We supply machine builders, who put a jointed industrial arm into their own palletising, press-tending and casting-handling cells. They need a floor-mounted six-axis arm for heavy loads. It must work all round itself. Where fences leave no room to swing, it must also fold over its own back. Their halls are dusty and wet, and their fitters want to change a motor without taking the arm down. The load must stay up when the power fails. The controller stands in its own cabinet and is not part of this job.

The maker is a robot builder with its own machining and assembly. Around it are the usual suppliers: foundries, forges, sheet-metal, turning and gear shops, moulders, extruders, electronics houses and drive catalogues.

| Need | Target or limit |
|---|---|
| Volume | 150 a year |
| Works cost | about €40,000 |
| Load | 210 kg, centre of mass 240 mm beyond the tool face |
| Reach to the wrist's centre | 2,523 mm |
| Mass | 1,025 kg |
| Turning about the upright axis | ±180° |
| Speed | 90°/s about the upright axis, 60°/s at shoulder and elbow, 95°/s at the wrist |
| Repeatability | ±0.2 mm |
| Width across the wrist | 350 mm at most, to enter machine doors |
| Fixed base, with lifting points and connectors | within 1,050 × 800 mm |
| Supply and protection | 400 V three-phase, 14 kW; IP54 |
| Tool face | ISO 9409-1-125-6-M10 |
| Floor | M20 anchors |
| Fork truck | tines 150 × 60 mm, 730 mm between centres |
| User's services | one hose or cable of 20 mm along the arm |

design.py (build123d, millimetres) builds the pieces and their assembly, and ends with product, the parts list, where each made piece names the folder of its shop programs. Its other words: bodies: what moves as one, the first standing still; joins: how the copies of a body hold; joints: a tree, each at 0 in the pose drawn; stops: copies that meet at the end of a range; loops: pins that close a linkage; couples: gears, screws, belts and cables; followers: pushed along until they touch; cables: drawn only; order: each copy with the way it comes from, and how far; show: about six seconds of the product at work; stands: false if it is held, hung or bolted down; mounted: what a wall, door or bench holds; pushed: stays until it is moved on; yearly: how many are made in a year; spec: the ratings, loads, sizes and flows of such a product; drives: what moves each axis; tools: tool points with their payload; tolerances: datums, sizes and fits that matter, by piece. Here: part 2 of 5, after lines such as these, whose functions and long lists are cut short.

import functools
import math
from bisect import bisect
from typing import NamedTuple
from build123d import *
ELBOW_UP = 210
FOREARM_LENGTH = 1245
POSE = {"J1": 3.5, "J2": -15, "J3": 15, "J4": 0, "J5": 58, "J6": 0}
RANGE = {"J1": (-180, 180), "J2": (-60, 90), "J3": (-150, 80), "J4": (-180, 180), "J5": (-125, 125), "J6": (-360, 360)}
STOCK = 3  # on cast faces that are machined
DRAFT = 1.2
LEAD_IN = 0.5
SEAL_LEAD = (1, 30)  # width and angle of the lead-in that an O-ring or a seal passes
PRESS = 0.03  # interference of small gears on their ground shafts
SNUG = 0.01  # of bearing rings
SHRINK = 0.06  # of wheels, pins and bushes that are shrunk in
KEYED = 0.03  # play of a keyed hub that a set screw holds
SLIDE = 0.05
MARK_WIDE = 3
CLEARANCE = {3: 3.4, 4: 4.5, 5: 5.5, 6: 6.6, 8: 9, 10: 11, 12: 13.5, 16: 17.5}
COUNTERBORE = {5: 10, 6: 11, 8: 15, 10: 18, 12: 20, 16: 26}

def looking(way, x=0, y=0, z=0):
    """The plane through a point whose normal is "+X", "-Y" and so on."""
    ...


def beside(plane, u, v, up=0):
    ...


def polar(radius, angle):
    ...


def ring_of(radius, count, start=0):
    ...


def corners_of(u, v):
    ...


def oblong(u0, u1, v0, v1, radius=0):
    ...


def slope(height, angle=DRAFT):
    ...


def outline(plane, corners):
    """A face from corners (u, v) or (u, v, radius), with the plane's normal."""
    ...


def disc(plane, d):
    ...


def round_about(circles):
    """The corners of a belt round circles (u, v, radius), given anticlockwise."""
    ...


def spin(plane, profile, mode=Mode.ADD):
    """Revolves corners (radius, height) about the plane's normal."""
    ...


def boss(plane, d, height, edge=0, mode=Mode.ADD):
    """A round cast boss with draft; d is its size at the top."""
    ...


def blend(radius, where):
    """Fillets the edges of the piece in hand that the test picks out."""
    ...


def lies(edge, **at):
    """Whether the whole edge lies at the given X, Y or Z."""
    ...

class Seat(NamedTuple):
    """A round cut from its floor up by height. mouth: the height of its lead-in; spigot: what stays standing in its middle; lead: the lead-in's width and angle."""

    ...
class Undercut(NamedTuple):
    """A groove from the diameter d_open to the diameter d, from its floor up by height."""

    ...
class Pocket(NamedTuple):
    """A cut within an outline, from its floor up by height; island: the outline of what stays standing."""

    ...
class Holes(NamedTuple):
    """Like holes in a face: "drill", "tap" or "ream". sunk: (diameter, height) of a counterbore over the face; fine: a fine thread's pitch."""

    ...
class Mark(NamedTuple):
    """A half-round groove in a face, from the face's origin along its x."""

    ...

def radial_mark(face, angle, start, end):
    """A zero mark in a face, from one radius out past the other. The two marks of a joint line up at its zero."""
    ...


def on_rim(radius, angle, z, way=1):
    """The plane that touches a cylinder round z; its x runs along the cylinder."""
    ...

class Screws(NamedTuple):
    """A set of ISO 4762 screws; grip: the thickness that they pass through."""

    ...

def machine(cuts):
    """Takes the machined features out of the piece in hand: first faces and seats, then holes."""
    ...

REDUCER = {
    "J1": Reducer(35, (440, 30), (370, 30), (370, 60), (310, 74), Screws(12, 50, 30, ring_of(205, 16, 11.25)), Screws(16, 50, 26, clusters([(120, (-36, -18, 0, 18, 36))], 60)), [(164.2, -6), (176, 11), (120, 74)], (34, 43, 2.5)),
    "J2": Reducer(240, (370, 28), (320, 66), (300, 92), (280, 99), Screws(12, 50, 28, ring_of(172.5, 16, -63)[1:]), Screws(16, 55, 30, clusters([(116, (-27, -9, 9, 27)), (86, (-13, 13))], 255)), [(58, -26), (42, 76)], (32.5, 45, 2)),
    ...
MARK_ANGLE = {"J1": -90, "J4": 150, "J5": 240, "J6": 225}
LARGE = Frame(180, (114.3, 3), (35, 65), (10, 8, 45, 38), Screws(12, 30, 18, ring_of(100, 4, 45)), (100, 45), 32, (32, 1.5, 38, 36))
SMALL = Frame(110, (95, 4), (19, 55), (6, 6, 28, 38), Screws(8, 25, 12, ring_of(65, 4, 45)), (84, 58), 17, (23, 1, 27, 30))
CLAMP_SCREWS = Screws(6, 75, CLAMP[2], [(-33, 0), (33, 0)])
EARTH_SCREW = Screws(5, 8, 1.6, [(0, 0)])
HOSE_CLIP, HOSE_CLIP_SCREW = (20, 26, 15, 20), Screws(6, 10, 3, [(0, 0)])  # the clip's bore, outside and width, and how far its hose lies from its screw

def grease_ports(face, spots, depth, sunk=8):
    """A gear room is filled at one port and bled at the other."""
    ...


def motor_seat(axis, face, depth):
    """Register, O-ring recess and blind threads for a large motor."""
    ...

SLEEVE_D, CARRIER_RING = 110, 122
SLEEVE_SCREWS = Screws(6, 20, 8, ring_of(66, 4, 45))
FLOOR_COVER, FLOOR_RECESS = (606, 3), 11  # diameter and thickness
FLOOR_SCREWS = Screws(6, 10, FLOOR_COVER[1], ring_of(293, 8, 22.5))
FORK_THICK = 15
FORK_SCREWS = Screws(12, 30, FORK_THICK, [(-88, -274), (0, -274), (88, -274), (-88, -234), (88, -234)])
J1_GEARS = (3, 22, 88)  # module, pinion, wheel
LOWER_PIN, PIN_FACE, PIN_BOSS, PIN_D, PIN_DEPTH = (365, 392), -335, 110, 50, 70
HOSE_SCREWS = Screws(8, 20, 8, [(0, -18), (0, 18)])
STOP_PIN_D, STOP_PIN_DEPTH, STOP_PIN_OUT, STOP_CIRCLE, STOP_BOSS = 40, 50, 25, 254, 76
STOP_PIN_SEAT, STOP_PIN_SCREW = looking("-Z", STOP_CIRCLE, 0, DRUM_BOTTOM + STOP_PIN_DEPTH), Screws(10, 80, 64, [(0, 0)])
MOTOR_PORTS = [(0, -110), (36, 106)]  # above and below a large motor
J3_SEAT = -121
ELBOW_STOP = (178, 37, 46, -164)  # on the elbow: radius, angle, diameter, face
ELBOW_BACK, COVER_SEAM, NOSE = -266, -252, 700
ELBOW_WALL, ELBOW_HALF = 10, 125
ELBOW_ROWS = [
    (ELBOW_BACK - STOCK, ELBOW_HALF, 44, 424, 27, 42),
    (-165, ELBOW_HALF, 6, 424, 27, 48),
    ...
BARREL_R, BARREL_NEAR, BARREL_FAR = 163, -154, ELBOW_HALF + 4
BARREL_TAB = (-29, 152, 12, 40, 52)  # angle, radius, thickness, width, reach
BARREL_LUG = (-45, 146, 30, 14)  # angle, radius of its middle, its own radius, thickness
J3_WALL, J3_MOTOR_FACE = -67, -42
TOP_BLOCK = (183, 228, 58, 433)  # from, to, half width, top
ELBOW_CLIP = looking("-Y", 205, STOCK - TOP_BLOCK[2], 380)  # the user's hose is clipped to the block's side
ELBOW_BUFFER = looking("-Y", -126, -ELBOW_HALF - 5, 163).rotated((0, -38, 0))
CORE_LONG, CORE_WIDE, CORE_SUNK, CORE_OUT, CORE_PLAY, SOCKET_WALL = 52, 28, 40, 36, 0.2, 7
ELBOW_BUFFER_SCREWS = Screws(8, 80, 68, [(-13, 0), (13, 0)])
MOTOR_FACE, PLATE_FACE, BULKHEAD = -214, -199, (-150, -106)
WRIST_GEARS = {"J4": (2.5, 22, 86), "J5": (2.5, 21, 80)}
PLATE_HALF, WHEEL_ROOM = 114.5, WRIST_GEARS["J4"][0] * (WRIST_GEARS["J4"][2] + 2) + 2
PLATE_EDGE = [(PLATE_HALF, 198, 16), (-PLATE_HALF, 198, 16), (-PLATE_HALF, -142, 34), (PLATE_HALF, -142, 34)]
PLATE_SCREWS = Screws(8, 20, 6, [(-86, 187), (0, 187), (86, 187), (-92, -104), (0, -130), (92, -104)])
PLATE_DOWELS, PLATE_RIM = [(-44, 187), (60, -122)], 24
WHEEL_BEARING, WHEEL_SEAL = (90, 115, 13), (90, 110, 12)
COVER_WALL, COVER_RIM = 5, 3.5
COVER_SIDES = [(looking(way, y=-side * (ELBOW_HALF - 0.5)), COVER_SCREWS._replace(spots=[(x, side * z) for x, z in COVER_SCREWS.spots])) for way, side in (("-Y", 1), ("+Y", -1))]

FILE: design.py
J3_PORTS = grease_ports(looking("+Y", y=J3_MOTOR_FACE), MOTOR_PORTS, J3_MOTOR_FACE - J3_WALL, 0)
GEARBOX_PORTS = grease_ports(looking("+Y", -162, ELBOW_HALF - 1, ELBOW_UP), [(0, -130), (0, 40)], 12)
ELBOW_CLAMP, CLAMP_LUG = Plane((ELBOW_BACK, -10, 24), (0, 0, -1), (-1, 0, 0)), (16, (-28, 8), -22)  # the lug's thickness, sides and lower end


def forward(way, x):
    return looking(way, x, 0, ELBOW_UP)


def even(rows, count):
    """Rows at even steps, on curves that pass through the given ones and never overshoot them."""
    rates = [[(v - u) / (b[0] - a[0]) for u, v in zip(a, b)] for a, b in zip(rows, rows[1:])]
    slopes = [rates[0], *([2 * p * q / (p + q) if p * q > 0 else 0 for p, q in zip(a, b)] for a, b in zip(rates, rates[1:])), rates[-1]]
    out = []
    for i in range(count):
        x = rows[0][0] + (rows[-1][0] - rows[0][0]) * i / (count - 1)
        k = min(bisect([row[0] for row in rows], x), len(rows) - 1) - 1
        h = rows[k + 1][0] - rows[k][0]
        t = (x - rows[k][0]) / h
        out.append([(1 + 2 * t) * (1 - t) ** 2 * a + t * (1 - t) ** 2 * h * p + t * t * (3 - 2 * t) * b + t * t * (t - 1) * h * q for a, b, p, q in zip(rows[k], rows[k + 1], slopes[k], slopes[k + 1])])
    return out


def elbow_section(half, bottom, top, top_r, bottom_r, inset=0):
    """Top and bottom fall away from the parting line in the middle."""
    half, bottom, top, fall = half - inset, bottom + inset, top - inset, slope(half - inset)
    side = [(half, bottom + fall, bottom_r - inset - 1), (half, top - fall, top_r - inset - 1)]
    return [(0, bottom), *side, (0, top), *[(-y, z, r) for y, z, r in side[::-1]]]


def elbow_body(inset):
    return Solid.make_loft([outline(looking("+X", x), elbow_section(*row, inset)).outer_wire() for x, *row in even(ELBOW_ROWS, 18)])


def j3_barrel():
    return [(0, BARREL_NEAR - STOCK), (BARREL_R - 2, BARREL_NEAR - STOCK), (BARREL_R + 1.5, 0), (BARREL_R - 5, BARREL_FAR, 4), (0, BARREL_FAR)]


def round_the_socket(margin=0):
    """The outline of the buffer core's socket."""
    u, v = CORE_LONG / 2 + margin, CORE_WIDE / 2 + margin
    return oblong(-u, u, -v, v, v)


@functools.cache
def elbow_skin():
    start, end, half, top = TOP_BLOCK
    radius, angle, stop_d, stop_face = ELBOW_STOP
    with BuildPart() as block:
        extrude(outline(looking("-Y"), oblong(start - 1, end + 1, 300, top + 1, 3)), half, taper=DRAFT)
        mirror(about=Plane.XZ)
    with BuildPart() as skin:
        add(elbow_body(0))
        spin(looking("+Y"), j3_barrel())
        fillet(edges(Select.NEW), 10)
        add(block)
        fillet(edges(Select.NEW), 8)
        boss(beside(looking("-Y", y=-90), *polar(radius, angle)), stop_d, -stop_face - 90 + STOCK)
        fillet(edges(Select.NEW), 4)
        extrude(outline(ELBOW_BUFFER.offset(-20), oblong(-36, 36, -24, 24, 20)), 20 + STOCK, taper=DRAFT)
        add(barrel_tab())
        angle, radius, corner, thick = BARREL_LUG
        extrude(outline(looking("-Y", y=BARREL_FAR - 1), round_about([(0, 0, radius), (*polar(radius, angle), corner)])), thick)
        thick, sides, low = CLAMP_LUG
        lug = [(ELBOW_BACK - STOCK, 60), (ELBOW_BACK - STOCK, low), (ELBOW_BACK + thick, low, 6), (ELBOW_BACK + 2 * thick, 46), (ELBOW_BACK + thick, 60)]
        for side in sides:
            extrude(outline(looking("-Y"), lug), -side, taper=DRAFT)
    return skin.part


@functools.cache
def barrel_tab():
    """The tab that guards the J3 motor from below."""
    angle, radius, thick, wide, reach = BARREL_TAB
    u, v = polar(1, angle)
    with BuildPart() as tab:
        face = Plane((radius * u, BARREL_FAR, radius * v), (0, 1, 0), (u, 0, v))
        extrude(outline(face, [(-8, -wide / 2), (reach, -wide / 2, wide / 2 - 1), (reach, wide / 2, wide / 2 - 1), (-8, wide / 2)]), thick / 2 - 1, both=True)
    return tab.part


@functools.cache
def elbow_rooms():
    unit, nose = REDUCER["J3"], REDUCER["J4"].spigot[0] / 2 - STOCK
    recess, bore = unit.flange[0] / 2 + 1.5 - STOCK, unit.spigot[0] / 2 - STOCK
    with BuildPart() as hollow:
        add(elbow_body(ELBOW_WALL))
        extrude(outline(looking("+X", PLATE_FACE + PLATE_RIM), oblong(-200, 200, 0, 500)), NOSE - 46 - PLATE_FACE - PLATE_RIM, mode=Mode.INTERSECT)
        rear, front = BULKHEAD
        extrude(outline(looking("-Y"), [(front, -50), (front, 500), (front - 14, 500), (front - 14, ELBOW_UP + 72, 8), (rear, ELBOW_UP + 72), (rear, ELBOW_UP - 72), (front - 14, ELBOW_UP - 72, 8), (front - 14, -50)]), 200, both=True, mode=Mode.SUBTRACT)
        extrude(disc(looking("+Y", y=-200), 2 * BARREL_R), 400, mode=Mode.SUBTRACT)
        extrude(outline(ELBOW_BUFFER, round_the_socket(SOCKET_WALL)), -CORE_SUNK - ELBOW_WALL, mode=Mode.SUBTRACT)
    with BuildPart() as rooms:
        add(hollow)
        spin(forward("+X", 0), oblong(0, nose, NOSE - 62, NOSE + 30))
        spin(forward("+X", 0), oblong(0, WHEEL_SEAL[0] / 2 + 3, PLATE_FACE - 20, BULKHEAD[1] + 10))
        spin(forward("+X", 0), oblong(0, WHEEL_SEAL[1] / 2 - STOCK, PLATE_FACE - 20, BULKHEAD[1] - 8))
        # the gear room behind the bulkhead, and the recess of the motor plate
        plate = forward("+X", PLATE_FACE - STOCK)
        extrude(outline(plate, [(u - math.copysign(2, u), v - math.copysign(2, v), r) for u, v, r in PLATE_EDGE]), ELBOW_BACK - PLATE_FACE - 20)
        extrude(disc(plate.offset(-2), WHEEL_ROOM - 2 * STOCK), BULKHEAD[0] - PLATE_FACE + 2)
        extrude(outline(plate.offset(-2), oblong(-94, 94, 60, 166, 36)), BULKHEAD[0] - PLATE_FACE + 8)
        spin(looking("+Y"), [(0, BARREL_NEAR - 25), (recess, BARREL_NEAR - 25), (recess, J3_SEAT - STOCK), (bore, J3_SEAT - STOCK), (bore, J3_WALL, 3), (52, J3_WALL), (52, J3_MOTOR_FACE + STOCK),
                             (146, J3_MOTOR_FACE + STOCK, 12), (146, ELBOW_HALF + 25), (0, ELBOW_HALF + 25)])
    return rooms.part


@functools.cache
def elbow_casting():
    with BuildPart() as casting:
        add(elbow_skin())
        add(elbow_rooms(), mode=Mode.SUBTRACT)
    return casting.part


def cover_lip(play):
    """The outline of the lip that the rear cover slides over."""
    return elbow_section(*ELBOW_ROWS[0][1:], COVER_RIM + play)


def lip_and_lug():
    """The cutter that leaves the cover's lip goes round the clamp's lug too."""
    (_, bottom), *lip = cover_lip(SLIDE)
    _, (near, far), low = CLAMP_LUG
    return [(-far - 1, bottom, 11), (-far - 1, low - 1), (-near + 1, low - 1), (-near + 1, bottom, 11), *lip]


def elbow_cuts():
    j3, j4 = REDUCER["J3"], REDUCER["J4"]
    seat, motor, nose, plate = looking("-Y", y=J3_SEAT), looking("+Y", y=J3_MOTOR_FACE), forward("+X", NOSE), forward("-X", PLATE_FACE)
    radius, angle, stop_d, stop_face = ELBOW_STOP
    stop = beside(looking("-Y", y=stop_face), *polar(radius, angle))
    bearings = 2 * WHEEL_BEARING[2]
    return [
        Seat("stop face", stop, stop_d + 8, STOCK + 1),
        Holes("zero gauge threads", stop, [polar(12, angle + 90), polar(12, angle - 90)], 8, 14, "tap"),
        Seat("J3 boss face", looking("-Y", y=BARREL_NEAR), 2 * BARREL_R - 2, 14),
        Seat("J3 flange seat", seat, j3.flange[0] + 3, J3_SEAT - BARREL_NEAR, J3_SEAT - BARREL_NEAR),
        Seat("J3 register", seat.offset(-51), j3.spigot[0], 51, 51, lead=SEAL_LEAD),
        j3.case_screws.tapped("J3 case screws", seat),
        Pocket("buffer pad", ELBOW_BUFFER, oblong(-44, 44, -32, 32, 12), STOCK + 1),
        Pocket("core socket", ELBOW_BUFFER.offset(-CORE_SUNK), round_the_socket(), CORE_SUNK + 1),
        ELBOW_BUFFER_SCREWS.tapped("buffer screws", ELBOW_BUFFER.offset(-CORE_SUNK)),
        Seat("J3 motor face", motor, 250, STOCK + 1),
        *motor_seat("J3", motor, J3_MOTOR_FACE - J3_WALL + 1),
        J3_PORTS,
        GEARBOX_PORTS,
        Pocket("hose clip face", ELBOW_CLIP, oblong(-36, 36, -28, 66, 12), STOCK + 1),
        HOSE_CLIP_SCREW.tapped("hose clip screw", ELBOW_CLIP),
        Seat("nose face", nose, 274, STOCK + 1),
        Seat("J4 register", nose.offset(-47), j4.spigot[0], 47, 47, lead=SEAL_LEAD),
        j4.case_screws.tapped("J4 case screws", nose),
        Holes("rim holes", nose, ring_of(119.5, 16, 11.25), 5, 6),
        Pocket("rear face", looking("-X", ELBOW_BACK), oblong(-140, 140, CLAMP_LUG[2] - 12, 440, 12), STOCK + 1),
        Pocket("cover lip", looking("-X", COVER_SEAM), oblong(-146, 146, CLAMP_LUG[2] - 22, 446, 12), COVER_SEAM - ELBOW_BACK + 1, lip_and_lug()),
        Pocket("motor plate seat", plate, [(u + math.copysign(0.5, u), v + math.copysign(0.5, v), r) for u, v, r in PLATE_EDGE], PLATE_FACE - ELBOW_BACK + 1),
        Seat("wheel room", plate.offset(-PLATE_RIM - 2), WHEEL_ROOM, PLATE_RIM + 3),
        Seat("wheel bearing", forward("-X", BULKHEAD[0] + bearings), WHEEL_BEARING[1] - SNUG, bearings + STOCK + 1, bearings),
        Seat("wheel seal", forward("-X", BULKHEAD[0] + bearings + WHEEL_SEAL[2] + 1), WHEEL_SEAL[1], WHEEL_SEAL[2] + 1, WHEEL_SEAL[2] + 1),
        PLATE_SCREWS.tapped("plate screws", plate),
        Holes("plate dowels", plate, PLATE_DOWELS, 8, 14, "ream"),
        CLAMP_SCREWS.tapped("clamp screws", ELBOW_CLAMP),
        *[screws.tapped("cover screws", face.offset(-screws.grip - SLIDE), 7.5) for face, screws in COVER_SIDES],
    ]


def make_elbow_housing():
    with BuildPart() as housing:
        add(elbow_casting())
        machine(elbow_cuts())
    return housing.part


# ---------------------------------------------------------------- rear cover

COVER_BACK, COVER_BOTTOM = -495, 180
PORT = looking("-Y", -343, -ELBOW_HALF + 2.5, 366)
PORT_HOLE, PORT_D, PORT_LENGTH = 34, 46, 32
SPARE_THREAD, BLANKING_SCREW = looking("-Y", -453, -ELBOW_HALF + 4, 357), Screws(5, 6, 0, [(0, 0)])


def cover_body(inset, start, end, bottom):
    sections = []
    for x in (start, end):
        shape = elbow_section(*ELBOW_ROWS[0][1:], inset + slope(COVER_SEAM - x, 1))
        sections.append(outline(looking("+X", x), [(shape[1][0], bottom), *shape[2:5], (-shape[1][0], bottom)]).outer_wire())
    return Solid.make_loft(sections)


@functools.cache
def cover_skin():
    with BuildPart() as skin:
        add(cover_body(0, COVER_SEAM + STOCK, COVER_BACK, COVER_BOTTOM - 10))
        blend(12, lambda e: lies(e, X=COVER_BACK) and not lies(e, Z=COVER_BOTTOM - 10))
        split(bisect_by=Plane((COVER_SEAM, 0, COVER_BOTTOM - 2), z_dir=(slope(1, 1), 0, 1)), keep=Keep.TOP)
    return skin.part


@functools.cache
def cover_rooms():
    with BuildPart() as rooms:
        add(cover_body(COVER_WALL, COVER_SEAM + 8, COVER_BACK + COVER_WALL, COVER_BOTTOM - 20))
        blend(8, lambda e: lies(e, X=COVER_BACK + COVER_WALL) and not lies(e, Z=COVER_BOTTOM - 20))
    return rooms.part


@functools.cache
def cover_casting():
    with BuildPart() as casting:
        add(cover_skin())
        add(cover_rooms(), mode=Mode.SUBTRACT)
    return casting.part


def cover_cuts():
    return [
        Pocket("rim face", looking("+X", COVER_SEAM), oblong(-134, 134, COVER_BOTTOM - 40, 433, 32), STOCK + 1),
        Pocket("rim", looking("+X", ELBOW_BACK - 1), cover_lip(0), COVER_SEAM - ELBOW_BACK + 2),
        *[screws.clear("cover screws", face, sunk=1) for face, screws in COVER_SIDES],
        Seat("port face", PORT, PORT_D + 2, 4),
        Seat("port", PORT.offset(-COVER_WALL - 1), PORT_HOLE, COVER_WALL + 1, COVER_WALL + 1),
        BLANKING_SCREW.tapped("spare thread", SPARE_THREAD, COVER_WALL)._replace(sunk=(COUNTERBORE[5], 2)),
    ]


def make_rear_cover():
    with BuildPart() as cover:
        add(cover_casting())
        machine(cover_cuts())
    return cover.part


# ---------------------------------------------------------------- forearm tube and wrist body

TUBE_START, TUBE_END = NOSE + REDUCER["J4"].output[1], 945
TUBE_R, TUBE_BORE = 64, 49
TUBE_FLANGES = ((93, REDUCER["J4"].output_screws.grip), (96, 21))  # radius and thickness, rear and front
TUBE_LENGTH = TUBE_END - TUBE_START
TUBE_CLIP = on_rim(TUBE_R - 0.8, MARK_ANGLE["J4"], TUBE_LENGTH / 2)  # where no flange screw needs the way
# The neck screws' threads are wide enough to pass the driver of the J4 carrier screws behind them.
NECK_SCREWS = Screws(12, 50, 32, REDUCER["J4"].output_screws.spots)
NECK_FACE = TUBE_END - FOREARM_LENGTH
NECK_R, NECK_BORE, NECK_ROOT = 53, 45, -40
CARTRIDGE_FLANGE, CARTRIDGE_PILOT, CARTRIDGE_SUNK = (130, 14), (96, 40), 9
CARTRIDGE_SCREWS = Screws(6, 20, 7, ring_of(56, 4, 45))
J5_SEAT, RING_BACK, HUB_END, BARREL_OUT = -66, -45, 76, 51
CHEEK_SEAL, CHEEK_BEARING, SPIGOT_END = (70, 85, 8), (65, 85, 10), 110
CHEEK_SEAL_AT, CHEEK_BEARING_AT, CHEEK_PASSAGE = 83, 92, 76
CROSS_BEARING, CROSS_SHOULDER, CROSS_CLIP, CROSS_PASSAGE = (25, 52, 15), 44, 100, 48
# The cheek's bearing and seal run on a ground steel sleeve, whose seat is bored with the J5 register: that seat's diameter and start, and the collar's
CHEEK_SEAT, CHEEK_COLLAR = (72, 42), (82, 71)
CIRCLIP = (55, 2.15, 4.7, 2)  # DIN 472, 52 mm: the groove and its width, the ring's breadth and thickness
CHEEK_CIRCLIP = (62, 2.65, 6.3, 2.5)  # DIN 471, 65 mm, holds the cheek's bearing against the sleeve's shoulder
WRIST_PORT = grease_ports(looking("-Z", 0, 10, -BARREL_OUT + 1.5), [(0, 0)], 12)


def tube_profile(stock):
    (rear, rear_t), (front, front_t) = TUBE_FLANGES
    lean = 2 * bool(stock)
    return [(TUBE_BORE, -stock), (rear + stock, -stock), (rear + stock, rear_t + stock), (TUBE_R, rear_t + stock + lean, 2 + lean), (TUBE_R, TUBE_LENGTH - front_t - stock - lean, 2 + lean),
            (front + stock, TUBE_LENGTH - front_t - stock), (front + stock, TUBE_LENGTH + stock), (TUBE_BORE, TUBE_LENGTH + stock)]


def zero_mark(face, radius):
    """The tube's mark meets that of the J4 reducer's case; the wrist's clocks the wrist on the tube."""
    return radial_mark(face, MARK_ANGLE["J4"], TUBE_R + 8, radius)


def tube_cuts():
    rear, front = Plane.XY.offset(TUBE_FLANGES[0][1]), Plane.XY.offset(TUBE_LENGTH)
    screws = REDUCER["J4"].output_screws
    return [zero_mark(rear, TUBE_FLANGES[0][0]), screws.mirrored().clear("carrier screws", looking("-Z")), NECK_SCREWS.tapped("neck screws", front, TUBE_FLANGES[1][1]),
            HOSE_CLIP_SCREW.tapped("hose clip screw", TUBE_CLIP)._replace(sunk=(27, 2))]


def tube_registers():
    pilot = REDUCER["J4"].pilot
    return [Seat("rear register", looking("-Z", z=pilot[1] + 1), pilot[0], pilot[1] + 1, pilot[1] + 1), Seat("front register", Plane.XY.offset(TUBE_LENGTH - 6), CARTRIDGE_FLANGE[0], 6, 6)]


def make_forearm_tube():
    with BuildPart() as tube:
        spin(Plane.XY, tube_profile(0))
        machine(tube_registers() + tube_cuts())
    return tube.part


@functools.cache
def wrist_skin():
    flange, ring = TUBE_FLANGES[1][0], REDUCER["J5"].flange[0] / 2
    back = NECK_FACE + NECK_SCREWS.grip
    with BuildPart() as skin:
        spin(looking("+X"), [(0, NECK_FACE - STOCK), (flange, NECK_FACE - STOCK), (flange, back + 2), (TUBE_R, back + 4, 3), (NECK_R, NECK_ROOT), (BARREL_OUT - 3, -5), (0, -5)])
        spin(looking("+Y"), [(0, J5_SEAT - STOCK), (ring, J5_SEAT - STOCK), (ring, RING_BACK, 3), (BARREL_OUT, RING_BACK + 8, 8), (BARREL_OUT, HUB_END + STOCK), (0, HUB_END + STOCK)])
    return skin.part


@functools.cache
def wrist_rooms():
    with BuildPart() as rooms:
        spin(looking("+X"), [(0, NECK_FACE - 25), (NECK_BORE, NECK_FACE - 25), (NECK_BORE, -30), (36, -12), (0, -12)])
        bore = CHEEK_SEAT[0] / 2 - STOCK
        spin(looking("+Y"), [(0, J5_SEAT - 25), (NECK_BORE - 1, J5_SEAT - 25), (NECK_BORE - 1, 30, 12), (bore, 38), (bore, HUB_END + 25), (0, HUB_END + 25)])
    return rooms.part


@functools.cache
def wrist_casting():
    with BuildPart() as casting:
        add(wrist_skin())
        add(wrist_rooms(), mode=Mode.SUBTRACT)
    return casting.part


def cross_bore(x, top):
    """The seats of a cross shaft's two bearings and its circlip."""
    return [
        Seat("gear passage", looking("+Y", x, 10), CROSS_PASSAGE, top - 10),
        Seat("cross shaft bearings", looking("+Y", x, CROSS_SHOULDER), CROSS_BEARING[1] - SNUG, top - CROSS_SHOULDER, top - CROSS_SHOULDER),
        Undercut("circlip groove", looking("+Y", x, CROSS_CLIP), CIRCLIP[0], CROSS_BEARING[1] - 1, CIRCLIP[1]),
    ]


def wrist_cuts():
    unit, rear, seat = REDUCER["J5"], looking("-X", NECK_FACE), looking("-Y", y=J5_SEAT)
    sunk, flange = rear.offset(-CARTRIDGE_SUNK), TUBE_FLANGES[1][0]
    return [
        Seat("neck face", rear, 2 * flange + 24, STOCK + 1),
        Seat("cartridge flange", sunk, CARTRIDGE_FLANGE[0], CARTRIDGE_SUNK, CARTRIDGE_SUNK),
        Seat("cartridge register", sunk.offset(-CARTRIDGE_PILOT[1] - 2), CARTRIDGE_PILOT[0], CARTRIDGE_PILOT[1] + 2, CARTRIDGE_PILOT[1] + 2),
        Undercut("screw face", rear.offset(-NECK_SCREWS.grip - 6), 2 * TUBE_R + 2, 2 * flange + 2, 6),
        NECK_SCREWS._replace(spots=[(-u, v) for u, v in NECK_SCREWS.spots]).clear("neck screws", rear),
        CARTRIDGE_SCREWS.tapped("cartridge screws", sunk),
        zero_mark(looking("+X", NECK_FACE + NECK_SCREWS.grip), flange),
        Seat("J5 flange seat", seat, unit.flange[0] + 24, STOCK + 1),
        Seat("J5 register", seat.offset(-unit.spigot[1] - 1), unit.spigot[0], unit.spigot[1] + 1, unit.spigot[1] + 1, lead=SEAL_LEAD),
        unit.case_screws.tapped("J5 case screws", seat),
        Seat("hub end", looking("+Y", y=HUB_END), 2 * BARREL_OUT + 16, STOCK + 1),
        Seat("collar recess", looking("+Y", y=CHEEK_COLLAR[1]), CHEEK_COLLAR[0] + 1, HUB_END - CHEEK_COLLAR[1]),
        Seat("sleeve seat", looking("+Y", y=30), CHEEK_SEAT[0], CHEEK_COLLAR[1] - 30, CHEEK_COLLAR[1] - 30),
        WRIST_PORT,
    ]


def make_wrist_body():
    with BuildPart() as body:
        add(wrist_casting())
        machine(wrist_cuts())
    return body.part


# ---------------------------------------------------------------- tilt housing and side plate

CHEEK_GEARS = (2, 34, 20)  # module, gear, idler
IDLER_AT = CHEEK_GEARS[0] * (CHEEK_GEARS[1] + CHEEK_GEARS[2]) / 2
CROSS_AT = 2 * IDLER_AT
CHEEK_IN, CHEEK_FLOOR, CHEEK_OUT, CHEEK_COVER = 79, 112, 136, 6
CHEEK_LOBES, CHEEK_WAIST = (65, 56), (62, 55)
BLOCK_TOP, BLOCK_BOTTOM, BLOCK_HALF, BLOCK_SIDE = 111, 160, 85, -95
J6_SEAT = 181
DOME = (20, 66, 60)  # its middle across, its radius and its crown
SIDE_OUT, SIDE_IN = -155, J5_SEAT - REDUCER["J5"].output[1]
SIDE_SCREWS = Screws(8, 40, 25, [(x, z) for x in (120, 149) for z in (-75, -25, 25, 75)])
SIDE_DOWELS = [(134, z) for z in (-56, 0, 56)]
CHEEK_SCREWS = Screws(5, 16, CHEEK_COVER, [polar(56, a) for a in (80, 146, 214, 280)] + [(CROSS_AT + u, v) for u, v in (polar(47, a) for a in (-105, -35, 35, 105))])
CHEEK_PORT = grease_ports(Plane.XY.offset(CHEEK_COVER), [(IDLER_AT, 33), (IDLER_AT, -33)], CHEEK_COVER, 0)
TILT_PORT = grease_ports(looking("-Z", 146, -15, 1 - BLOCK_HALF), [(0, 0)], 29)
IDLER_PIN = (10, 22)
SIDE_PROFILE = [(-100, SIDE_OUT), (72, SIDE_OUT, 60), (112, -135, 60), (BLOCK_BOTTOM + 5, -131), (BLOCK_BOTTOM + 5, BLOCK_SIDE + STOCK), (107, BLOCK_SIDE + STOCK, 3), (96, SIDE_IN + STOCK, 6), (-100, SIDE_IN + STOCK)]
WINDOW_MARGIN = 8


def peanut(plane, lobes, waist):
    """Two lobes, round the J5 axis and round the second cross shaft, with a hollow flank between them."""
    (first, second), (x, half) = lobes, waist
    a, b = polar(first, 68), polar(second, 96)
    edges = [Edge.make_three_point_arc(a, (-first, 0), (a[0], -a[1])), Edge.make_three_point_arc((CROSS_AT + b[0], b[1]), (CROSS_AT + second, 0), (CROSS_AT + b[0], -b[1]))]
    edges += [Edge.make_three_point_arc((a[0], s * a[1]), (x, s * half), (CROSS_AT + b[0], s * b[1])) for s in (1, -1)]
    return plane * Face(Wire(edges))

@functools.cache
def tilt_skin():
    flange, (across, dome_r, crown) = REDUCER["J6"].flange[0] / 2, DOME
    with BuildPart() as skin:
        spin(looking("-X", J6_SEAT + STOCK), [(0, 0), (flange + 0.4, 0), (flange + 1, J6_SEAT + STOCK - BLOCK_BOTTOM), (0, J6_SEAT + STOCK - BLOCK_BOTTOM)])
        block = [(-BLOCK_SIDE + STOCK + 1, -BLOCK_HALF - 1, 3), (-BLOCK_SIDE + STOCK + 1, BLOCK_HALF + 1, 3), (-BLOCK_HALF, BLOCK_HALF + 1, 76), (-BLOCK_HALF, -BLOCK_HALF - 1, 76)]
        extrude(outline(looking("-X", BLOCK_BOTTOM + 1), block), BLOCK_BOTTOM + 1 - BLOCK_TOP, taper=DRAFT)
        spin(looking("-X", crown + dome_r, across), [(0, 0), (dome_r, 0), (dome_r, dome_r, dome_r - 0.5), (0, dome_r)])
        # reliefs that clear the wrist's neck at both ends of J5's range
        for side in (1, -1):
            u, v = polar(1, side * (180 - RANGE["J5"][1]))
            spin(Plane((0, 0, 0), (0, 1, 0), (u, 0, v)), [(0, 0), (NECK_R + 1, 0), (TUBE_R + 3, 270), (0, 270)], Mode.SUBTRACT)
        extrude(peanut(looking("+Y", y=CHEEK_IN), CHEEK_LOBES, CHEEK_WAIST), CHEEK_OUT + STOCK - CHEEK_IN, dir=(0, 1, 0))
        extrude(disc(looking("+Y", CROSS_AT, 50), 76), CHEEK_IN - 48)
    return skin.part


@functools.cache
def tilt_rooms():
    spigot = REDUCER["J6"].spigot
    with BuildPart() as gear_room:
        spin(looking("+X"), [(0, 116), (30, 116, 8), (60, 138, 15), (62, J6_SEAT - spigot[1] + 2), (spigot[0] / 2 - STOCK, J6_SEAT - spigot[1] + 2), (spigot[0] / 2 - STOCK, J6_SEAT + 25), (0, J6_SEAT + 25)])
        extrude(disc(looking("+Y", CROSS_AT, 38), 72), 60, mode=Mode.SUBTRACT)
    with BuildPart() as rooms:
        add(gear_room)
        extrude(disc(looking("+Y", CROSS_AT, 7), CROSS_PASSAGE - 2 * STOCK), CHEEK_OUT + 15)
        extrude(disc(looking("+Y", y=CHEEK_IN - 10), CHEEK_PASSAGE - 2 * STOCK), CHEEK_OUT - CHEEK_IN + 32)
        extrude(outline(looking("+Y", y=CHEEK_FLOOR + STOCK), [(u, v, r - STOCK) for u, v, r in round_about([(0, 0, 40), (CROSS_AT, 0, 36)])]), 44)
    return rooms.part


@functools.cache
def tilt_casting():
    with BuildPart() as casting:
        add(tilt_skin())
        add(tilt_rooms(), mode=Mode.SUBTRACT)
    return casting.part


def tilt_cuts():
    unit, seat, side, cheek = REDUCER["J6"], looking("+X", J6_SEAT), looking("-Y", y=BLOCK_SIDE), looking("+Y", y=CHEEK_OUT)
    return [
        Seat("J6 flange seat", seat, unit.flange[0] + 24, STOCK + 1),
        Seat("J6 register", seat.offset(-unit.spigot[1] - 1), unit.spigot[0], unit.spigot[1] + 1, unit.spigot[1] + 1, lead=SEAL_LEAD),
        unit.case_screws.tapped("J6 case screws", seat),
        Pocket("side face", side, oblong(BLOCK_TOP - 20, BLOCK_BOTTOM + 1, -BLOCK_HALF - 20, BLOCK_HALF + 20, 12), 10),
        SIDE_SCREWS.tapped("side screws", side),
        Holes("side dowels", side, SIDE_DOWELS, 8, 15, "ream"),
        Pocket("cheek face", cheek, oblong(-80, CROSS_AT + 70, -80, 80, 40), STOCK + 1),
        Pocket("gear room", looking("+Y", y=CHEEK_FLOOR), round_about([(0, 0, 46), (CROSS_AT, 0, 40)]), CHEEK_OUT - CHEEK_FLOOR + 1),
        Seat("cheek passage", looking("+Y", y=CHEEK_IN - 1), CHEEK_PASSAGE, CHEEK_FLOOR + STOCK - CHEEK_IN + 1),
        Seat("cheek bearing", looking("+Y", y=CHEEK_SEAL_AT), CHEEK_BEARING[1] - SNUG, CHEEK_FLOOR - CHEEK_SEAL_AT, CHEEK_FLOOR - CHEEK_SEAL_AT, lead=SEAL_LEAD),
        *cross_bore(CROSS_AT, CHEEK_FLOOR),
        Holes("idler pin", looking("+Y", IDLER_AT, CHEEK_FLOOR), [(0, 0)], IDLER_PIN[0], IDLER_PIN[1] + 1, "ream"),
        CHEEK_SCREWS.tapped("cover screws", cheek),
        TILT_PORT,
    ]


def make_tilt_housing():
    with BuildPart() as housing:
        add(tilt_casting())
        machine(tilt_cuts())
    return housing.part


@functools.cache
def side_casting():
    half, end = BLOCK_HALF, BLOCK_BOTTOM - 1 + STOCK
    shape = [(end, half, 4), (-half, half, half - 0.5), (-half, -half, half - 0.5), (end, -half, 4)]
    with BuildPart() as casting:
        extrude(outline(looking("-Y", y=SIDE_IN), shape), 40, taper=DRAFT)
        extrude(outline(looking("+Y", y=SIDE_IN), shape), 40, taper=DRAFT)
        extrude(outline(Plane.XY.offset(-100), SIDE_PROFILE), 200, mode=Mode.INTERSECT)
        blend(3, lambda e: max(e.position_at(t).Y for t in (0, 1)) < SIDE_IN - 2 and (abs(e.center().Z) > half - 5 or e.center().X < 0) and e.length > 5 and e.center().X < end - 5)
    return casting.part


def side_cuts():
    unit, outside = REDUCER["J5"], looking("-Y", y=SIDE_IN - REDUCER["J5"].output_screws.grip)
    spots, foot = unit.output_screws.spots, looking("-Y", y=BLOCK_SIDE - SIDE_SCREWS.grip)
    windows = [round_about([(*spots[7 * k + n], WINDOW_MARGIN) for n in (0, 1, 2, 3, 6, 4)]) for k in range(3)]
    return [
        Pocket("foot", looking("+Y", y=BLOCK_SIDE), oblong(90, BLOCK_BOTTOM + 15, -BLOCK_HALF - 15, BLOCK_HALF + 15, 12), STOCK + 1),
        Pocket("end", looking("+Y", y=SIDE_OUT + 20), oblong(BLOCK_BOTTOM - 1, BLOCK_BOTTOM + 27, -BLOCK_HALF - 15, BLOCK_HALF + 15, 12), BLOCK_SIDE - SIDE_OUT - 19),
        Seat("carrier face", looking("+Y", y=SIDE_IN), unit.nose[0] + 6, 10),
        Seat("carrier register", looking("+Y", y=SIDE_IN - unit.pilot[1] - 1), unit.pilot[0], unit.pilot[1] + 1, unit.pilot[1] + 1),
        radial_mark(looking("+Y", y=SIDE_IN), -MARK_ANGLE["J5"], unit.output[0] / 2 - 3, BLOCK_HALF),
        *[Pocket("window", outside, window, outside.origin.Y - SIDE_OUT + 1) for window in windows],
        unit.output_screws.clear("carrier screws", outside),
        SIDE_SCREWS.clear("foot screws", foot, sunk=24),
        Holes("dowels", looking("+Y", y=BLOCK_SIDE), SIDE_DOWELS, 8, 40, "ream", True),
        Holes("jacking thread", looking("-Y", y=SIDE_OUT), [(50, 0)], 8, SIDE_IN - SIDE_OUT, "tap", True),
    ]


def make_side_plate():
    with BuildPart() as plate:
        add(side_casting())
        machine(side_cuts())
    return plate.part


# ---------------------------------------------------------------- turned pieces, shafts and gears


class Round(NamedTuple):
    """A turned shape along z from 0: steps (diameter, z at which it ends), outside and inside.
    cones, mouths: the outer and inner corners that lead in, each by its z, with the lead-in's width and length."""

    outside: list
    inside: list = ()
    cones: dict = {}
    mouths: dict = {}

    @property
    def length(self):
        return self.outside[-1][1]

    @property
    def rim(self):
        """Where its widest step starts and ends."""
        widest = self.outside.index(max(self.outside))
        return self.outside[widest - 1][1] if widest else 0, self.outside[widest][1]

    def side(self, inner):
        """One side's corners (radius, z), each proud corner broken."""
        steps, way, corners = (self.inside or [(0, self.length)]) if inner else self.outside, 1 if inner else -1, []
        for k, (d, end) in enumerate(steps):
            r, start = d / 2, steps[k - 1][1] if k else 0
            before, after = (not 0 <= n < len(steps) or way * (steps[n][0] - d) > 5 * LEAD_IN for n in (k - 1, k + 1))
            first, last = ((self.mouths if inner else self.cones).get(z, (LEAD_IN, LEAD_IN)) for z in (start, end))
            corners += [(r + way * first[0], start), (r, start + first[1])] if d and before else [(r, start)]
            corners += [(r, end - last[1]), (r + way * last[0], end)] if d and after else [(r, end)]
        return corners

    def turn(self):
        spin(Plane.XY, self.side(False) + self.side(True)[::-1])


class Key(NamedTuple):
    """A parallel key to DIN 6885 A, with the depths of its ways in shaft and hub."""

    width: int
    length: int
    in_shaft: float
    in_hub: float

    def way(self, d, z):
        """Its way in a shaft along z, on the +x side."""
        floor = Plane((round(d) / 2 - self.in_shaft, 0, z), (0, 0, 1), (1, 0, 0))
        return Pocket("keyway", floor, oblong(-self.length / 2, self.length / 2, -self.width / 2, self.width / 2, self.width / 2), self.in_shaft + 1)

    def place(self, d, z):
        return self.way(d, z).floor.location

    def broach(self, d, start, end):
        extrude(outline(Plane.XY.offset(start), oblong(0, d / 2 + self.in_hub, -self.width / 2, self.width / 2)), end - start, mode=Mode.SUBTRACT)


KEY, SMALL_KEY, LARGE_KEY, WIDE_KEY = Key(6, 22, 3.5, 2.8), Key(5, 14, 3, 2.3), Key(10, 45, 5, 3.3), Key(12, 25, 5, 3.3)
SET_SCREW = (6, 6)  # ISO 4026


def set_threads(hub_d, bore, *heights):
    """Threads for set screws in a hub, across from its key."""
    return Holes("set screws", looking("-X", -hub_d / 2), [(0, z) for z in heights], SET_SCREW[0], (hub_d - bore) / 2 + 1, "tap", True)


# The gears' flanks are honed after hardening, at a gear shop, which is not listed as a step
BACKLASH = 0.06  # taken off each tooth
PRESSURE_ANGLE = 20


def half_tooth(module, teeth, radius):
    """Half the angle that an involute tooth covers at a radius, in degrees."""
    pitch, pressure = module * teeth / 2, math.radians(PRESSURE_ANGLE)
    roll = math.acos(min(1, pitch * math.cos(pressure) / radius))
    return math.degrees((math.pi * module - 2 * BACKLASH) / 4 / pitch + math.tan(pressure) - pressure - math.tan(roll) + roll)


def tooth_gap(module, teeth):
    """Points (radius, angle from the gap's middle) up one flank of a gap."""
    pitch = module * teeth / 2
    root, base, tip = pitch - 1.25 * module, pitch * math.cos(math.radians(PRESSURE_ANGLE)), pitch + 1.2 * module
    low = max(root, base)
    return [(r, 180 / teeth - half_tooth(module, teeth, r)) for r in dict.fromkeys((root, low, (2 * low + tip) / 3, tip))]


def gap_wire(flank, point):
    """The outline of one gap; point places a (radius, angle)."""
    left, right = ([point(r, side * angle) for r, angle in flank] for side in (1, -1))
    edges = [Edge.make_three_point_arc(*side[-3:]) for side in (left, right)] + [Edge.make_line(left[0], right[0]), Edge.make_line(left[-1], right[-1])]
    return Wire(edges + [Edge.make_line(*side[:2]) for side in (left, right) if len(flank) == 4])


def hob(module, teeth, start, end):
    """Cuts spur teeth into the piece in hand; a tooth stands on +x."""
    gap = Solid.extrude(Face(gap_wire(tooth_gap(module, teeth), lambda r, angle: Vector(*polar(r, angle), start - 1))), (0, 0, end - start + 2))
    add([Rot(0, 0, 360 * (k + 0.5) / teeth) * gap for k in range(teeth)], mode=Mode.SUBTRACT)


class Spline(NamedTuple):
    """An involute spline that centres on its flanks; a tooth stands on +x. bore: of its hub; neck, run_out: the groove in which the hob runs out."""

    module: float
    teeth: int
    bore: float
    length: int
    neck: int
    run_out: int

    @property
    def d(self):
        return outside_d(self.module, self.teeth)

    def section(self):
        """The corners of its broach."""
        pitch = self.module * self.teeth / 2
        flank = [(r, half_tooth(self.module, self.teeth, r) + math.degrees(BACKLASH / 2 / pitch)) for r in (self.bore / 2 - 0.2, pitch, pitch + 1.25 * self.module)]
        return [polar(r, 360 * k / self.teeth + side * angle) for k in range(self.teeth) for side in (-1, 1) for r, angle in flank[::-side]]

    def broach(self, start, end):
        extrude(outline(Plane.XY.offset(start), self.section()), end - start, mode=Mode.SUBTRACT)


def meshed(frame, teeth, mate, mate_teeth, contact):
    """The frame of a gear, turned so that its teeth stand in the gaps of its mate at the point of contact."""
    angles, runs = [], []
    for place in (frame, mate):
        plane = Plane(place)
        local = plane.to_local_coords(contact)
        angles.append(math.degrees(math.atan2(local.Y, local.X)))
        runs.append(plane.z_dir.cross(contact - plane.origin))
    return frame * Rot(0, 0, angles[0] + (180 - math.copysign(1, runs[0].dot(runs[1])) * angles[1] * mate_teeth) / teeth)


def spur_meshed(frame, teeth, mate, mate_teeth):
    centre = Plane(mate).to_local_coords(frame.position)
    return meshed(frame, teeth, mate, mate_teeth, Plane(mate).from_local_coords(Vector(centre.X, centre.Y) * mate_teeth / (teeth + mate_teeth)))


def outside_d(module, teeth):
    return module * (teeth + 2)


SLEEVE = Round([(146, SLEEVE_SCREWS.grip), (SLEEVE_D - SLIDE, 199)], [(100, 199)], {199: (2.7, 10)})  # its cone opens the seal's lip
CENTRE_SLEEVE = (164, 120, 38)  # the J1 reducer's input: outside, bore, and its top above the seat
J1_WHEEL = Round([(outside_d(J1_GEARS[0], J1_GEARS[2]), 26)], [(CENTRE_SLEEVE[0], 3), (CENTRE_SLEEVE[1], 26)])
J1_WHEEL_SCREWS = Screws(8, 25, 14, ring_of(72, 6))
J1_PINION = Round([(outside_d(*J1_GEARS[:2]), 23), (54, 51)], [(LARGE.shaft[0], 51)])
# Each wrist pinion seats on its motor shaft's shoulder, and is 1 mm longer than the shaft, so that a washer and a screw in the shaft's end clamp it there.
PINION_LONG, END_WASHER, END_SCREW = 51, (28, 6), Screws(6, 20, 7, [(0, 0)])
WRIST_PINION = {"J4": Round([(34, 32), (outside_d(*WRIST_GEARS["J4"][:2]), PINION_LONG)], [(SMALL.shaft[0], PINION_LONG)]),
                "J5": Round([(34, 11), (outside_d(*WRIST_GEARS["J5"][:2]), 29), (END_WASHER[0], PINION_LONG)], [(SMALL.shaft[0], PINION_LONG)])}
HUB_BEARING = (55, 72, 9)
J5_HUB_AT, J5_WHEEL_AT, J4_WHEEL_AT = -207, -196, -177
WHEEL_BORE, WHEEL_WIDE = 88, 16
WRIST_WHEEL = {axis: Round([(outside_d(module, wheel), WHEEL_WIDE)], [(WHEEL_BORE, WHEEL_WIDE)]) for axis, (module, _, wheel) in WRIST_GEARS.items()}
WHEEL_HOLES = {axis: Holes("lightening holes", looking("-Z"), ring_of(radius, 8, 22.5), 25, WHEEL_WIDE, through=True) for axis, radius in (("J4", 77), ("J5", 72))}
# Each long shaft is fast in one splined hub, against its shoulder; its other end finds the second hub by its cone, and slides there.
SPLINE = {"J4": Spline(1, 58, 56.5, 30, 55, 12), "J5": Spline(1, 36, 34.5, 30, 33, 12), "J6": Spline(0.5, 30, 14.2, 18, 13, 9)}
SPLINE_CONE, SPLINE_MOUTH, FLOAT = (2, 4), (1, 1), 3
# The two hubs stand between the bulkhead's shoulder and that of the motor plate, with 0.5 mm of end play.
J5_HUB = Round([(HUB_BEARING[0] + SNUG, 9), (60, 11), (WHEEL_BORE + SHRINK, 27), (93, 29), (60, 69), (HUB_BEARING[0] + SNUG, 81), (54, 123)], [(41, 79), (SPLINE["J5"].bore, 123)], mouths={123: SPLINE_MOUTH})
J4_HUB = Round([(WHEEL_BORE + SHRINK, WHEEL_WIDE), (97, 27), (WHEEL_BEARING[0] + SNUG, 80), (84, 141)], [(75, 39), (HUB_BEARING[1] - SNUG, 48), (65, 97), (SPLINE["J4"].bore, 141)], {80: (2.5, 9.5)}, {141: SPLINE_MOUTH})
J4_INPUT_AT, END_PLAY = -REDUCER["J4"].spigot[1] - 20, 0.5
J6_COUPLING, J6_COUPLING_AT = Round([(34, 67)], [(SMALL.shaft[0], 39), (SPLINE["J6"].bore, 67)], mouths={67: SPLINE_MOUTH}), (-197, 923)  # its keyed end
J5_COUPLING, J5_COUPLING_AT = Round([(56, 195)], [(SPLINE["J5"].bore, 44), (39, 159), (40, 195)], mouths={0: SPLINE_MOUTH}), 809
QUILL_STOCK = {"J4": (61, 48), "J5": (39, 26), "J6": (17, 0)}
QUILL_SHOULDERS = {"J4": (J4_WHEEL_AT + J4_HUB.length, NOSE + J4_INPUT_AT - FLOAT), "J5": (J5_HUB_AT + J5_HUB.length + FLOAT, J5_COUPLING_AT),
                   "J6": (J6_COUPLING_AT[0] + J6_COUPLING.length + FLOAT, J6_COUPLING_AT[1] - J6_COUPLING.length)}
QUILL_AT = {axis: rear - SPLINE[axis].length - SPLINE[axis].run_out for axis, (rear, _) in QUILL_SHOULDERS.items()}
STEADY_AT = (190, 530)  # two bearings carry the J6 shaft in the J5 tube; together these whirl at 5,000 rpm, and the shaft runs at 2,550
# Each is bonded to the ground shaft with retaining compound, and its rubber ring takes up the scatter of the tube's bore.
STEADY_BEARING, STEADY_RING = (17, 23, 4), (26.6, 1.5)  # the ring's outside, and its lips' width
SET_THREADS = {name: set_threads(shape.outside[-1][0], min(shape.inside)[0], *heights) for name, shape, heights in (
    ("J1 pinion", J1_PINION, [37]), ("J4 hub", J4_HUB, [116]), ("J5 coupling", J5_COUPLING, [177, 25]), ("J6 coupling", J6_COUPLING, [20, 51]))}
CARTRIDGE_AT, CARTRIDGE_BEARING, INNER_BEARING = TUBE_END + CARTRIDGE_SUNK - CARTRIDGE_FLANGE[1], (40, 68, 15), (17, 26, 5)
# The first J6 mitre gear overhangs a needle and ball bearing in the J5 shaft's nose; the J5 gear's key lies behind that bearing, in a long hub.
NOSE_BEARING = (17, 30, 18)
CARTRIDGE = Round([(CARTRIDGE_FLANGE[0] - SLIDE, CARTRIDGE_FLANGE[1]), (CARTRIDGE_PILOT[0] - SLIDE, CARTRIDGE_FLANGE[1] + CARTRIDGE_PILOT[1]), (82, 216)], [(CARTRIDGE_BEARING[1] - SNUG, 85), (60, 201), (CARTRIDGE_BEARING[1] - SNUG, 216)])
J5_SHAFT, J5_SHAFT_AT = Round([(40 + SNUG, 36), (48, 42), (40 + SNUG, 237)], [(INNER_BEARING[1] - SNUG, 5), (22, 237 - NOSE_BEARING[2]), (NOSE_BEARING[1] - 2 * SNUG, 237)]), 968
J6_SHAFT, J6_SHAFT_AT = Round([(19 + SNUG, 83), (17 + SNUG, 320), (15 + PRESS, 342)]), 885
CHEEK_SLEEVE = Round(*([(d, y - CHEEK_SEAT[1]) for d, y in steps] for steps in (
    [(CHEEK_SEAT[0] + SHRINK, CHEEK_COLLAR[1]), (CHEEK_COLLAR[0], HUB_END), (CHEEK_SEAL[0], CHEEK_BEARING_AT), (CHEEK_BEARING[0] + SNUG, SPIGOT_END)],
    [(CROSS_PASSAGE, CROSS_SHOULDER), (CROSS_BEARING[1] - SNUG, SPIGOT_END)])), {CHEEK_BEARING_AT - CHEEK_SEAT[1]: (1, 2)})
SLEEVE_GROOVE = Undercut("circlip groove", Plane.XY.offset(CROSS_CLIP - CHEEK_SEAT[1]), CIRCLIP[0], CROSS_BEARING[1] - 1, CIRCLIP[1])
JOURNAL_GROOVE = Undercut("outer circlip groove", Plane.XY.offset(CHEEK_BEARING_AT + CHEEK_BEARING[2] - CHEEK_SEAT[1]), CHEEK_CIRCLIP[0], CHEEK_BEARING[0] + 1, CHEEK_CIRCLIP[1])
# A cheek gear is drawn on by a screw in its shaft's end, and pulled by its own two threads, so that no bearing takes the force.
CROSS_SHAFT, CROSS_SHAFT_AT = Round([(15 + PRESS, 22), (25 + SNUG, 41), (30, 67), (25 + SNUG, 96), (17 + 2 * SNUG, 117)]), 18
DRAW_THREAD = Holes("draw thread", Plane.XY.offset(CROSS_SHAFT.length), [(0, 0)], 6, 12, "tap")
J5_SHAFT_KEYS, J6_SHAFT_KEYS, CROSS_SHAFT_KEYS = [(WIDE_KEY, 40, 19), (WIDE_KEY, 40, 203)], [(KEY, 19, 18), (SMALL_KEY, 15, 331)], [(SMALL_KEY, 15, 11), (SMALL_KEY, 17, 107)]
CHEEK_WIDE = 21  # the cover stands 1 mm off the gears
CHEEK_GEAR, CHEEK_GEAR_AT = Round([(outside_d(*CHEEK_GEARS[:2]), CHEEK_WIDE)], [(17, CHEEK_WIDE)]), CROSS_SHAFT_AT + CROSS_SHAFT.outside[3][1]
PULLER_THREADS = Holes("puller threads", Plane.XY.offset(CHEEK_WIDE), ring_of(20, 2, 90), 5, CHEEK_WIDE, "tap", True)
IDLER_BEARING = (10, 22, 6)
IDLER = Round([(outside_d(CHEEK_GEARS[0], CHEEK_GEARS[2]), CHEEK_WIDE)], [(IDLER_BEARING[1] - SNUG, IDLER_BEARING[2]), (19, CHEEK_WIDE - IDLER_BEARING[2]), (IDLER_BEARING[1] - SNUG, CHEEK_WIDE)])
IDLER_STUD = Round([(IDLER_PIN[0] + 2 * SNUG, IDLER_PIN[1]), (13, IDLER_PIN[1] + 2), (IDLER_BEARING[0] + SNUG, IDLER_PIN[1] + 2 + CHEEK_WIDE)])
# ISO 9409-1-125-6-M10, with its 160 mm rim and 80 mm recess
TOOL_FLANGE = Round([(142, 22), (160, 30)], [(REDUCER["J6"].output[0], 4), (0, 22), (80, 30)])
TOOL_CIRCLE, TOOL_THREAD, TOOL_DOWEL = 125, 10, 10
DOWEL, FLANGE_DOWEL = (8, 28), polar(48, 90)
TOOL_MARK = Mark("zero mark", on_rim(TOOL_FLANGE.outside[0][0] / 2, MARK_ANGLE["J6"], 12, -1), 14, MARK_WIDE)
EYE_D, EYE_WIDE, EYE_MIDDLE, EYE_BEARING = 104, 60, -373, (40, 80, 28)
EYE_CIRCLIP = (83.5, 2.65, 7, 2.5)  # DIN 472, 80 mm, holds the bearing against the eye's shoulder
BALANCER_PIN = Round([(PIN_D + SHRINK, PIN_DEPTH), (66, PIN_DEPTH + 7), (51, 94), (EYE_BEARING[0] + SNUG, 121)])
PIN_CAP = Round([(51, 17), (92, 25)])
CAP_SCREWS = Screws(6, 30, 18.5, ring_of(11.5, 4, 45))
STOP_PIN = Round([(STOP_PIN_D - KEYED, STOP_PIN_DEPTH + STOP_PIN_OUT)], [(CLEARANCE[STOP_PIN_SCREW.size], STOP_PIN_SCREW.grip), (COUNTERBORE[STOP_PIN_SCREW.size], STOP_PIN_DEPTH + STOP_PIN_OUT)])
CABLE_PORT = Round([(PORT_HOLE + SHRINK, 5), (PORT_D, 5 + PORT_LENGTH)], [(28, 5 + PORT_LENGTH)])


def make_cable_sleeve():
    with BuildPart() as sleeve:
        SLEEVE.turn()
        machine(sleeve_cuts())
    return sleeve.part


def sleeve_cuts():
    return [SLEEVE_SCREWS.clear("screws", looking("-Z"))]


def j1_wheel_cuts():
    top = J1_WHEEL.inside[0][1] + J1_WHEEL_SCREWS.grip
    return [J1_WHEEL_SCREWS.clear("screws", Plane.XY.offset(top), sunk=J1_WHEEL.length - top + 1)]


def make_j1_wheel():
    with BuildPart() as wheel:
        J1_WHEEL.turn()
        machine(j1_wheel_cuts())
        hob(J1_GEARS[0], J1_GEARS[2], 0, J1_WHEEL.length)
    return wheel.part


def keyed_gear(blank, module, teeth, key, cuts=()):
    with BuildPart() as gear:
        blank.turn()
        machine(cuts)
        key.broach(blank.inside[-1][0], -1, blank.length + 1)
        hob(module, teeth, *blank.rim)
    return gear.part


def make_j1_pinion():
    return keyed_gear(J1_PINION, *J1_GEARS[:2], LARGE_KEY, [SET_THREADS["J1 pinion"]])


def make_wrist_pinion(axis):
    return keyed_gear(WRIST_PINION[axis], *WRIST_GEARS[axis][:2], KEY)


def make_wrist_wheel(axis):
    module, _, teeth = WRIST_GEARS[axis]
    with BuildPart() as wheel:
        WRIST_WHEEL[axis].turn()
        machine([WHEEL_HOLES[axis]])
        hob(module, teeth, 0, WHEEL_WIDE)
    return wheel.part


def make_cheek_gear():
    return keyed_gear(CHEEK_GEAR, *CHEEK_GEARS[:2], SMALL_KEY, [PULLER_THREADS])


def make_idler():
    with BuildPart() as idler:
        IDLER.turn()
        hob(CHEEK_GEARS[0], CHEEK_GEARS[2], 0, IDLER.length)
    return idler.part


def turned(shape, cuts=()):
    with BuildPart() as piece:
        shape.turn()
        machine(cuts)
    return piece.part


def splined_hub(shape, spline, cuts=(), key=None):
    """A coupling's keyway is broached right through, and takes a few teeth of its spline."""
    with BuildPart() as piece:
        shape.turn()
        machine(cuts)
        spline.broach(-1, shape.length + 1)
        if key:
            key.broach(max(shape.inside)[0], -1, shape.length + 1)
    return piece.part


def keyways(keys):
    return [key.way(d, z) for key, d, z in keys]


def quill_shape(axis):
    """A long shaft of stock tube, or of ground bar, with turned ends."""
    (d, bore), (rear, front), spline = QUILL_STOCK[axis], QUILL_SHOULDERS[axis], SPLINE[axis]
    end = spline.length + spline.run_out
    length = front - rear + 2 * end
    return Round([(spline.d, end), (d if bore else d - SLIDE, length - end), (spline.d, length)], [(bore, length)] * bool(bore), {0: SPLINE_CONE, length: SPLINE_CONE})


def quill_necks(axis):
    spline, length = SPLINE[axis], quill_shape(axis).length
    return [Undercut("neck", Plane.XY.offset(z), spline.neck, spline.d + 1, spline.run_out) for z in (spline.length, length - spline.length - spline.run_out)]


def quill_teeth(axis):
    spline, length = SPLINE[axis], quill_shape(axis).length
    return [(0, spline.length), (length - spline.length, length)]


def quill(axis):
    with BuildPart() as shaft:
        quill_shape(axis).turn()
        machine(quill_necks(axis))
        for start, end in quill_teeth(axis):
            hob(*SPLINE[axis][:2], start, end)
    return shaft.part


def make_j4_drive_tube():
    return quill("J4")


def make_j5_drive_tube():
    return quill("J5")


def make_j6_drive_shaft():
    return quill("J6")


def make_j4_hub():
    return splined_hub(J4_HUB, SPLINE["J4"], [SET_THREADS["J4 hub"]])


def make_j5_hub():
    return splined_hub(J5_HUB, SPLINE["J5"])


def make_j5_coupling():
    return splined_hub(J5_COUPLING, SPLINE["J5"], [SET_THREADS["J5 coupling"]], WIDE_KEY)


def make_j6_coupling():
    return splined_hub(J6_COUPLING, SPLINE["J6"], [SET_THREADS["J6 coupling"]], KEY)


def cartridge_cuts():
    face = looking("-Z", z=CARTRIDGE_FLANGE[1] - CARTRIDGE_SCREWS.grip)
    return [CARTRIDGE_SCREWS.clear("screws", face, sunk=face.origin.Z + 1)]


def make_cartridge():
    return turned(CARTRIDGE, cartridge_cuts())


def make_j5_input_shaft():
    return turned(J5_SHAFT, keyways(J5_SHAFT_KEYS))


def make_j6_input_shaft():
    return turned(J6_SHAFT, keyways(J6_SHAFT_KEYS))


def make_cheek_sleeve():
    return turned(CHEEK_SLEEVE, [SLEEVE_GROOVE, JOURNAL_GROOVE])


def make_cross_shaft():
    return turned(CROSS_SHAFT, [*keyways(CROSS_SHAFT_KEYS), DRAW_THREAD])


def make_idler_pin():
    return turned(IDLER_STUD)


def tool_flange_cuts():
    screws, face = REDUCER["J6"].output_screws, Plane.XY.offset(TOOL_FLANGE.length)
    heads = TOOL_FLANGE.inside[0][1] + screws.grip
    return [
        screws.clear("carrier screws", Plane.XY.offset(heads), sunk=TOOL_FLANGE.length - heads + 1),
        Holes("tool threads", face, ring_of(TOOL_CIRCLE / 2, 6, 120), TOOL_THREAD, 16, "tap"),
        Holes("tool dowel", face, [polar(TOOL_CIRCLE / 2, 90)], TOOL_DOWEL, 12, "ream"),
        Holes("carrier dowel", face, [FLANGE_DOWEL], DOWEL[0], TOOL_FLANGE.length - TOOL_FLANGE.inside[0][1], "ream", True),
    ]


def make_tool_flange():
    return turned(TOOL_FLANGE, [*tool_flange_cuts(), TOOL_MARK])


def pin_cuts():
    return [CAP_SCREWS.tapped("cap screws", Plane.XY.offset(BALANCER_PIN.length))]


def make_balancer_pin():
    return turned(BALANCER_PIN, pin_cuts())


def cap_cuts():
    return [CAP_SCREWS.clear("screws", Plane.XY.offset(CAP_SCREWS.grip), sunk=PIN_CAP.length - CAP_SCREWS.grip + 1)]


def make_pin_cap():
    return turned(PIN_CAP, cap_cuts())


def make_stop_pin():
    return turned(STOP_PIN)


def make_cable_port():
    return turned(CABLE_PORT)


# ---------------------------------------------------------------- plates, brackets and the board

FORK_HALF, FORK_OUT, FORK_IN = 230, -462, -241
FORK_EDGE = [(-FORK_HALF, FORK_OUT), (FORK_HALF, FORK_OUT), (FORK_HALF, FORK_IN, 6), (130, FORK_IN, 10), (112, -208, 8), (0, -226, 200), (-112, -208, 8), (-130, FORK_IN, 10), (-FORK_HALF, FORK_IN, 6)]
LOOP_WIDE, LOOP_HIGH, LOOP_LONG, LOOP_THICK = 193, 86, 97, 10
LOOP_RADIUS = 12  # the least that this plate bends to
POST = (20, 80)
POST_STUD = (10, 30)
HOSE_THICK, HOSE_RADIUS, HOSE_BACK, HOSE_TOE, HOSE_HALF = HOSE_SCREWS.grip, 12, -38, 18, 32
HOSE_FLAG, HOSE_HOLE = (-74, 155, 195), (-4, 172, 24)  # its reach, bottom and top; the hole's place and size
PANEL_EDGE = oblong(-180, 180, -74, 74, 8)
# Rectangular connectors of size 24B and 16B: place, flange length, cut-out length, screws' spacing
CONNECTORS = {"Power": ((-76, -33), 140, 108, 130), "Signal": ((-76, 33), 113, 82, 103)}
PANEL_EARTH = EARTH_SCREW._replace(spots=[(-13, 40)])
# A web, welded to the connector plate, carries the base's harness clamp. It comes out with the plate
WEB_THICK, WEB_CLAMP = 8, 168
WEB_EDGE = [(-24, 0), (24, 0), (24, 115, 20), (45, WEB_CLAMP - 20, 10), (45, WEB_CLAMP + 16, 6), (-45, WEB_CLAMP + 16, 6), (-45, WEB_CLAMP - 20, 10), (-24, 115, 20)]
WEB = Plane((WEB_THICK, 0, 0), (0, 1, 0), (-1, 0, 0))
CONNECTOR_WIDE, CONNECTOR_CUT, CONNECTOR_ROWS, OVER_LEVERS = 43, 35, 32, 57
BOARD, BOARD_AT, BOARD_HOLES, BOARD_LIFT = (120, 84, 1.6), (82, 0), corners_of(54, 36), 10
CELLS, CELL_RIVETS = [(-30, 27), (-30, 5)], [(2.75, 6), (49.2, -6)]  # AA holders: each plus pin, and the rivets seen from there
BATTERY_PLUGS = [(16 * n - 40, -34) for n in range(len(POSE))]


def make_floor_cover():
    with BuildPart() as cover:
        extrude(disc(Plane.XY, FLOOR_COVER[0]), FLOOR_COVER[1])
        machine([FLOOR_SCREWS.clear("screws", Plane.XY.offset(FLOOR_COVER[1]))])
    return cover.part


def fork_holes():
    return FORK_SCREWS.clear("screws", Plane.XY.offset(FORK_THICK))


def make_fork_plate():
    with BuildPart() as plate:
        extrude(outline(Plane.XY, FORK_EDGE), FORK_THICK)
        machine([fork_holes()])
    return plate.part


def make_fork_loop():
    half, inner = LOOP_WIDE / 2, LOOP_WIDE / 2 - LOOP_THICK
    bend, top = LOOP_RADIUS + LOOP_THICK, LOOP_HIGH - LOOP_THICK
    with BuildPart() as loop:
        shape = [(-half, 0), (-inner, 0), (-inner, top, LOOP_RADIUS), (inner, top, LOOP_RADIUS), (inner, 0), (half, 0), (half, LOOP_HIGH, bend), (-half, LOOP_HIGH, bend)]
        extrude(outline(looking("+X", -LOOP_LONG / 2), shape), LOOP_LONG)
    return loop.part

def post_cuts():
    return [Holes("stud", looking("-Z"), [(0, 0)], POST_STUD[0], 18, "tap"), Holes("clamp thread", Plane.XY.offset(POST[1]), [(0, 0)], 8, 16, "tap")]


def make_cable_post():
    with BuildPart() as post:
        extrude(outline(Plane.XY, oblong(-POST[0] / 2, POST[0] / 2, -POST[0] / 2, POST[0] / 2)), POST[1])
        machine(post_cuts())
    return post.part


def hose_flag(bottom):
    """The upright's outline (y, z)."""
    reach, low, top = HOSE_FLAG
    return [(HOSE_HALF, bottom), (HOSE_HALF, top, 8), (reach, top, 6), (reach, low, 6), (-HOSE_HALF, low, 8), (-HOSE_HALF, bottom)]
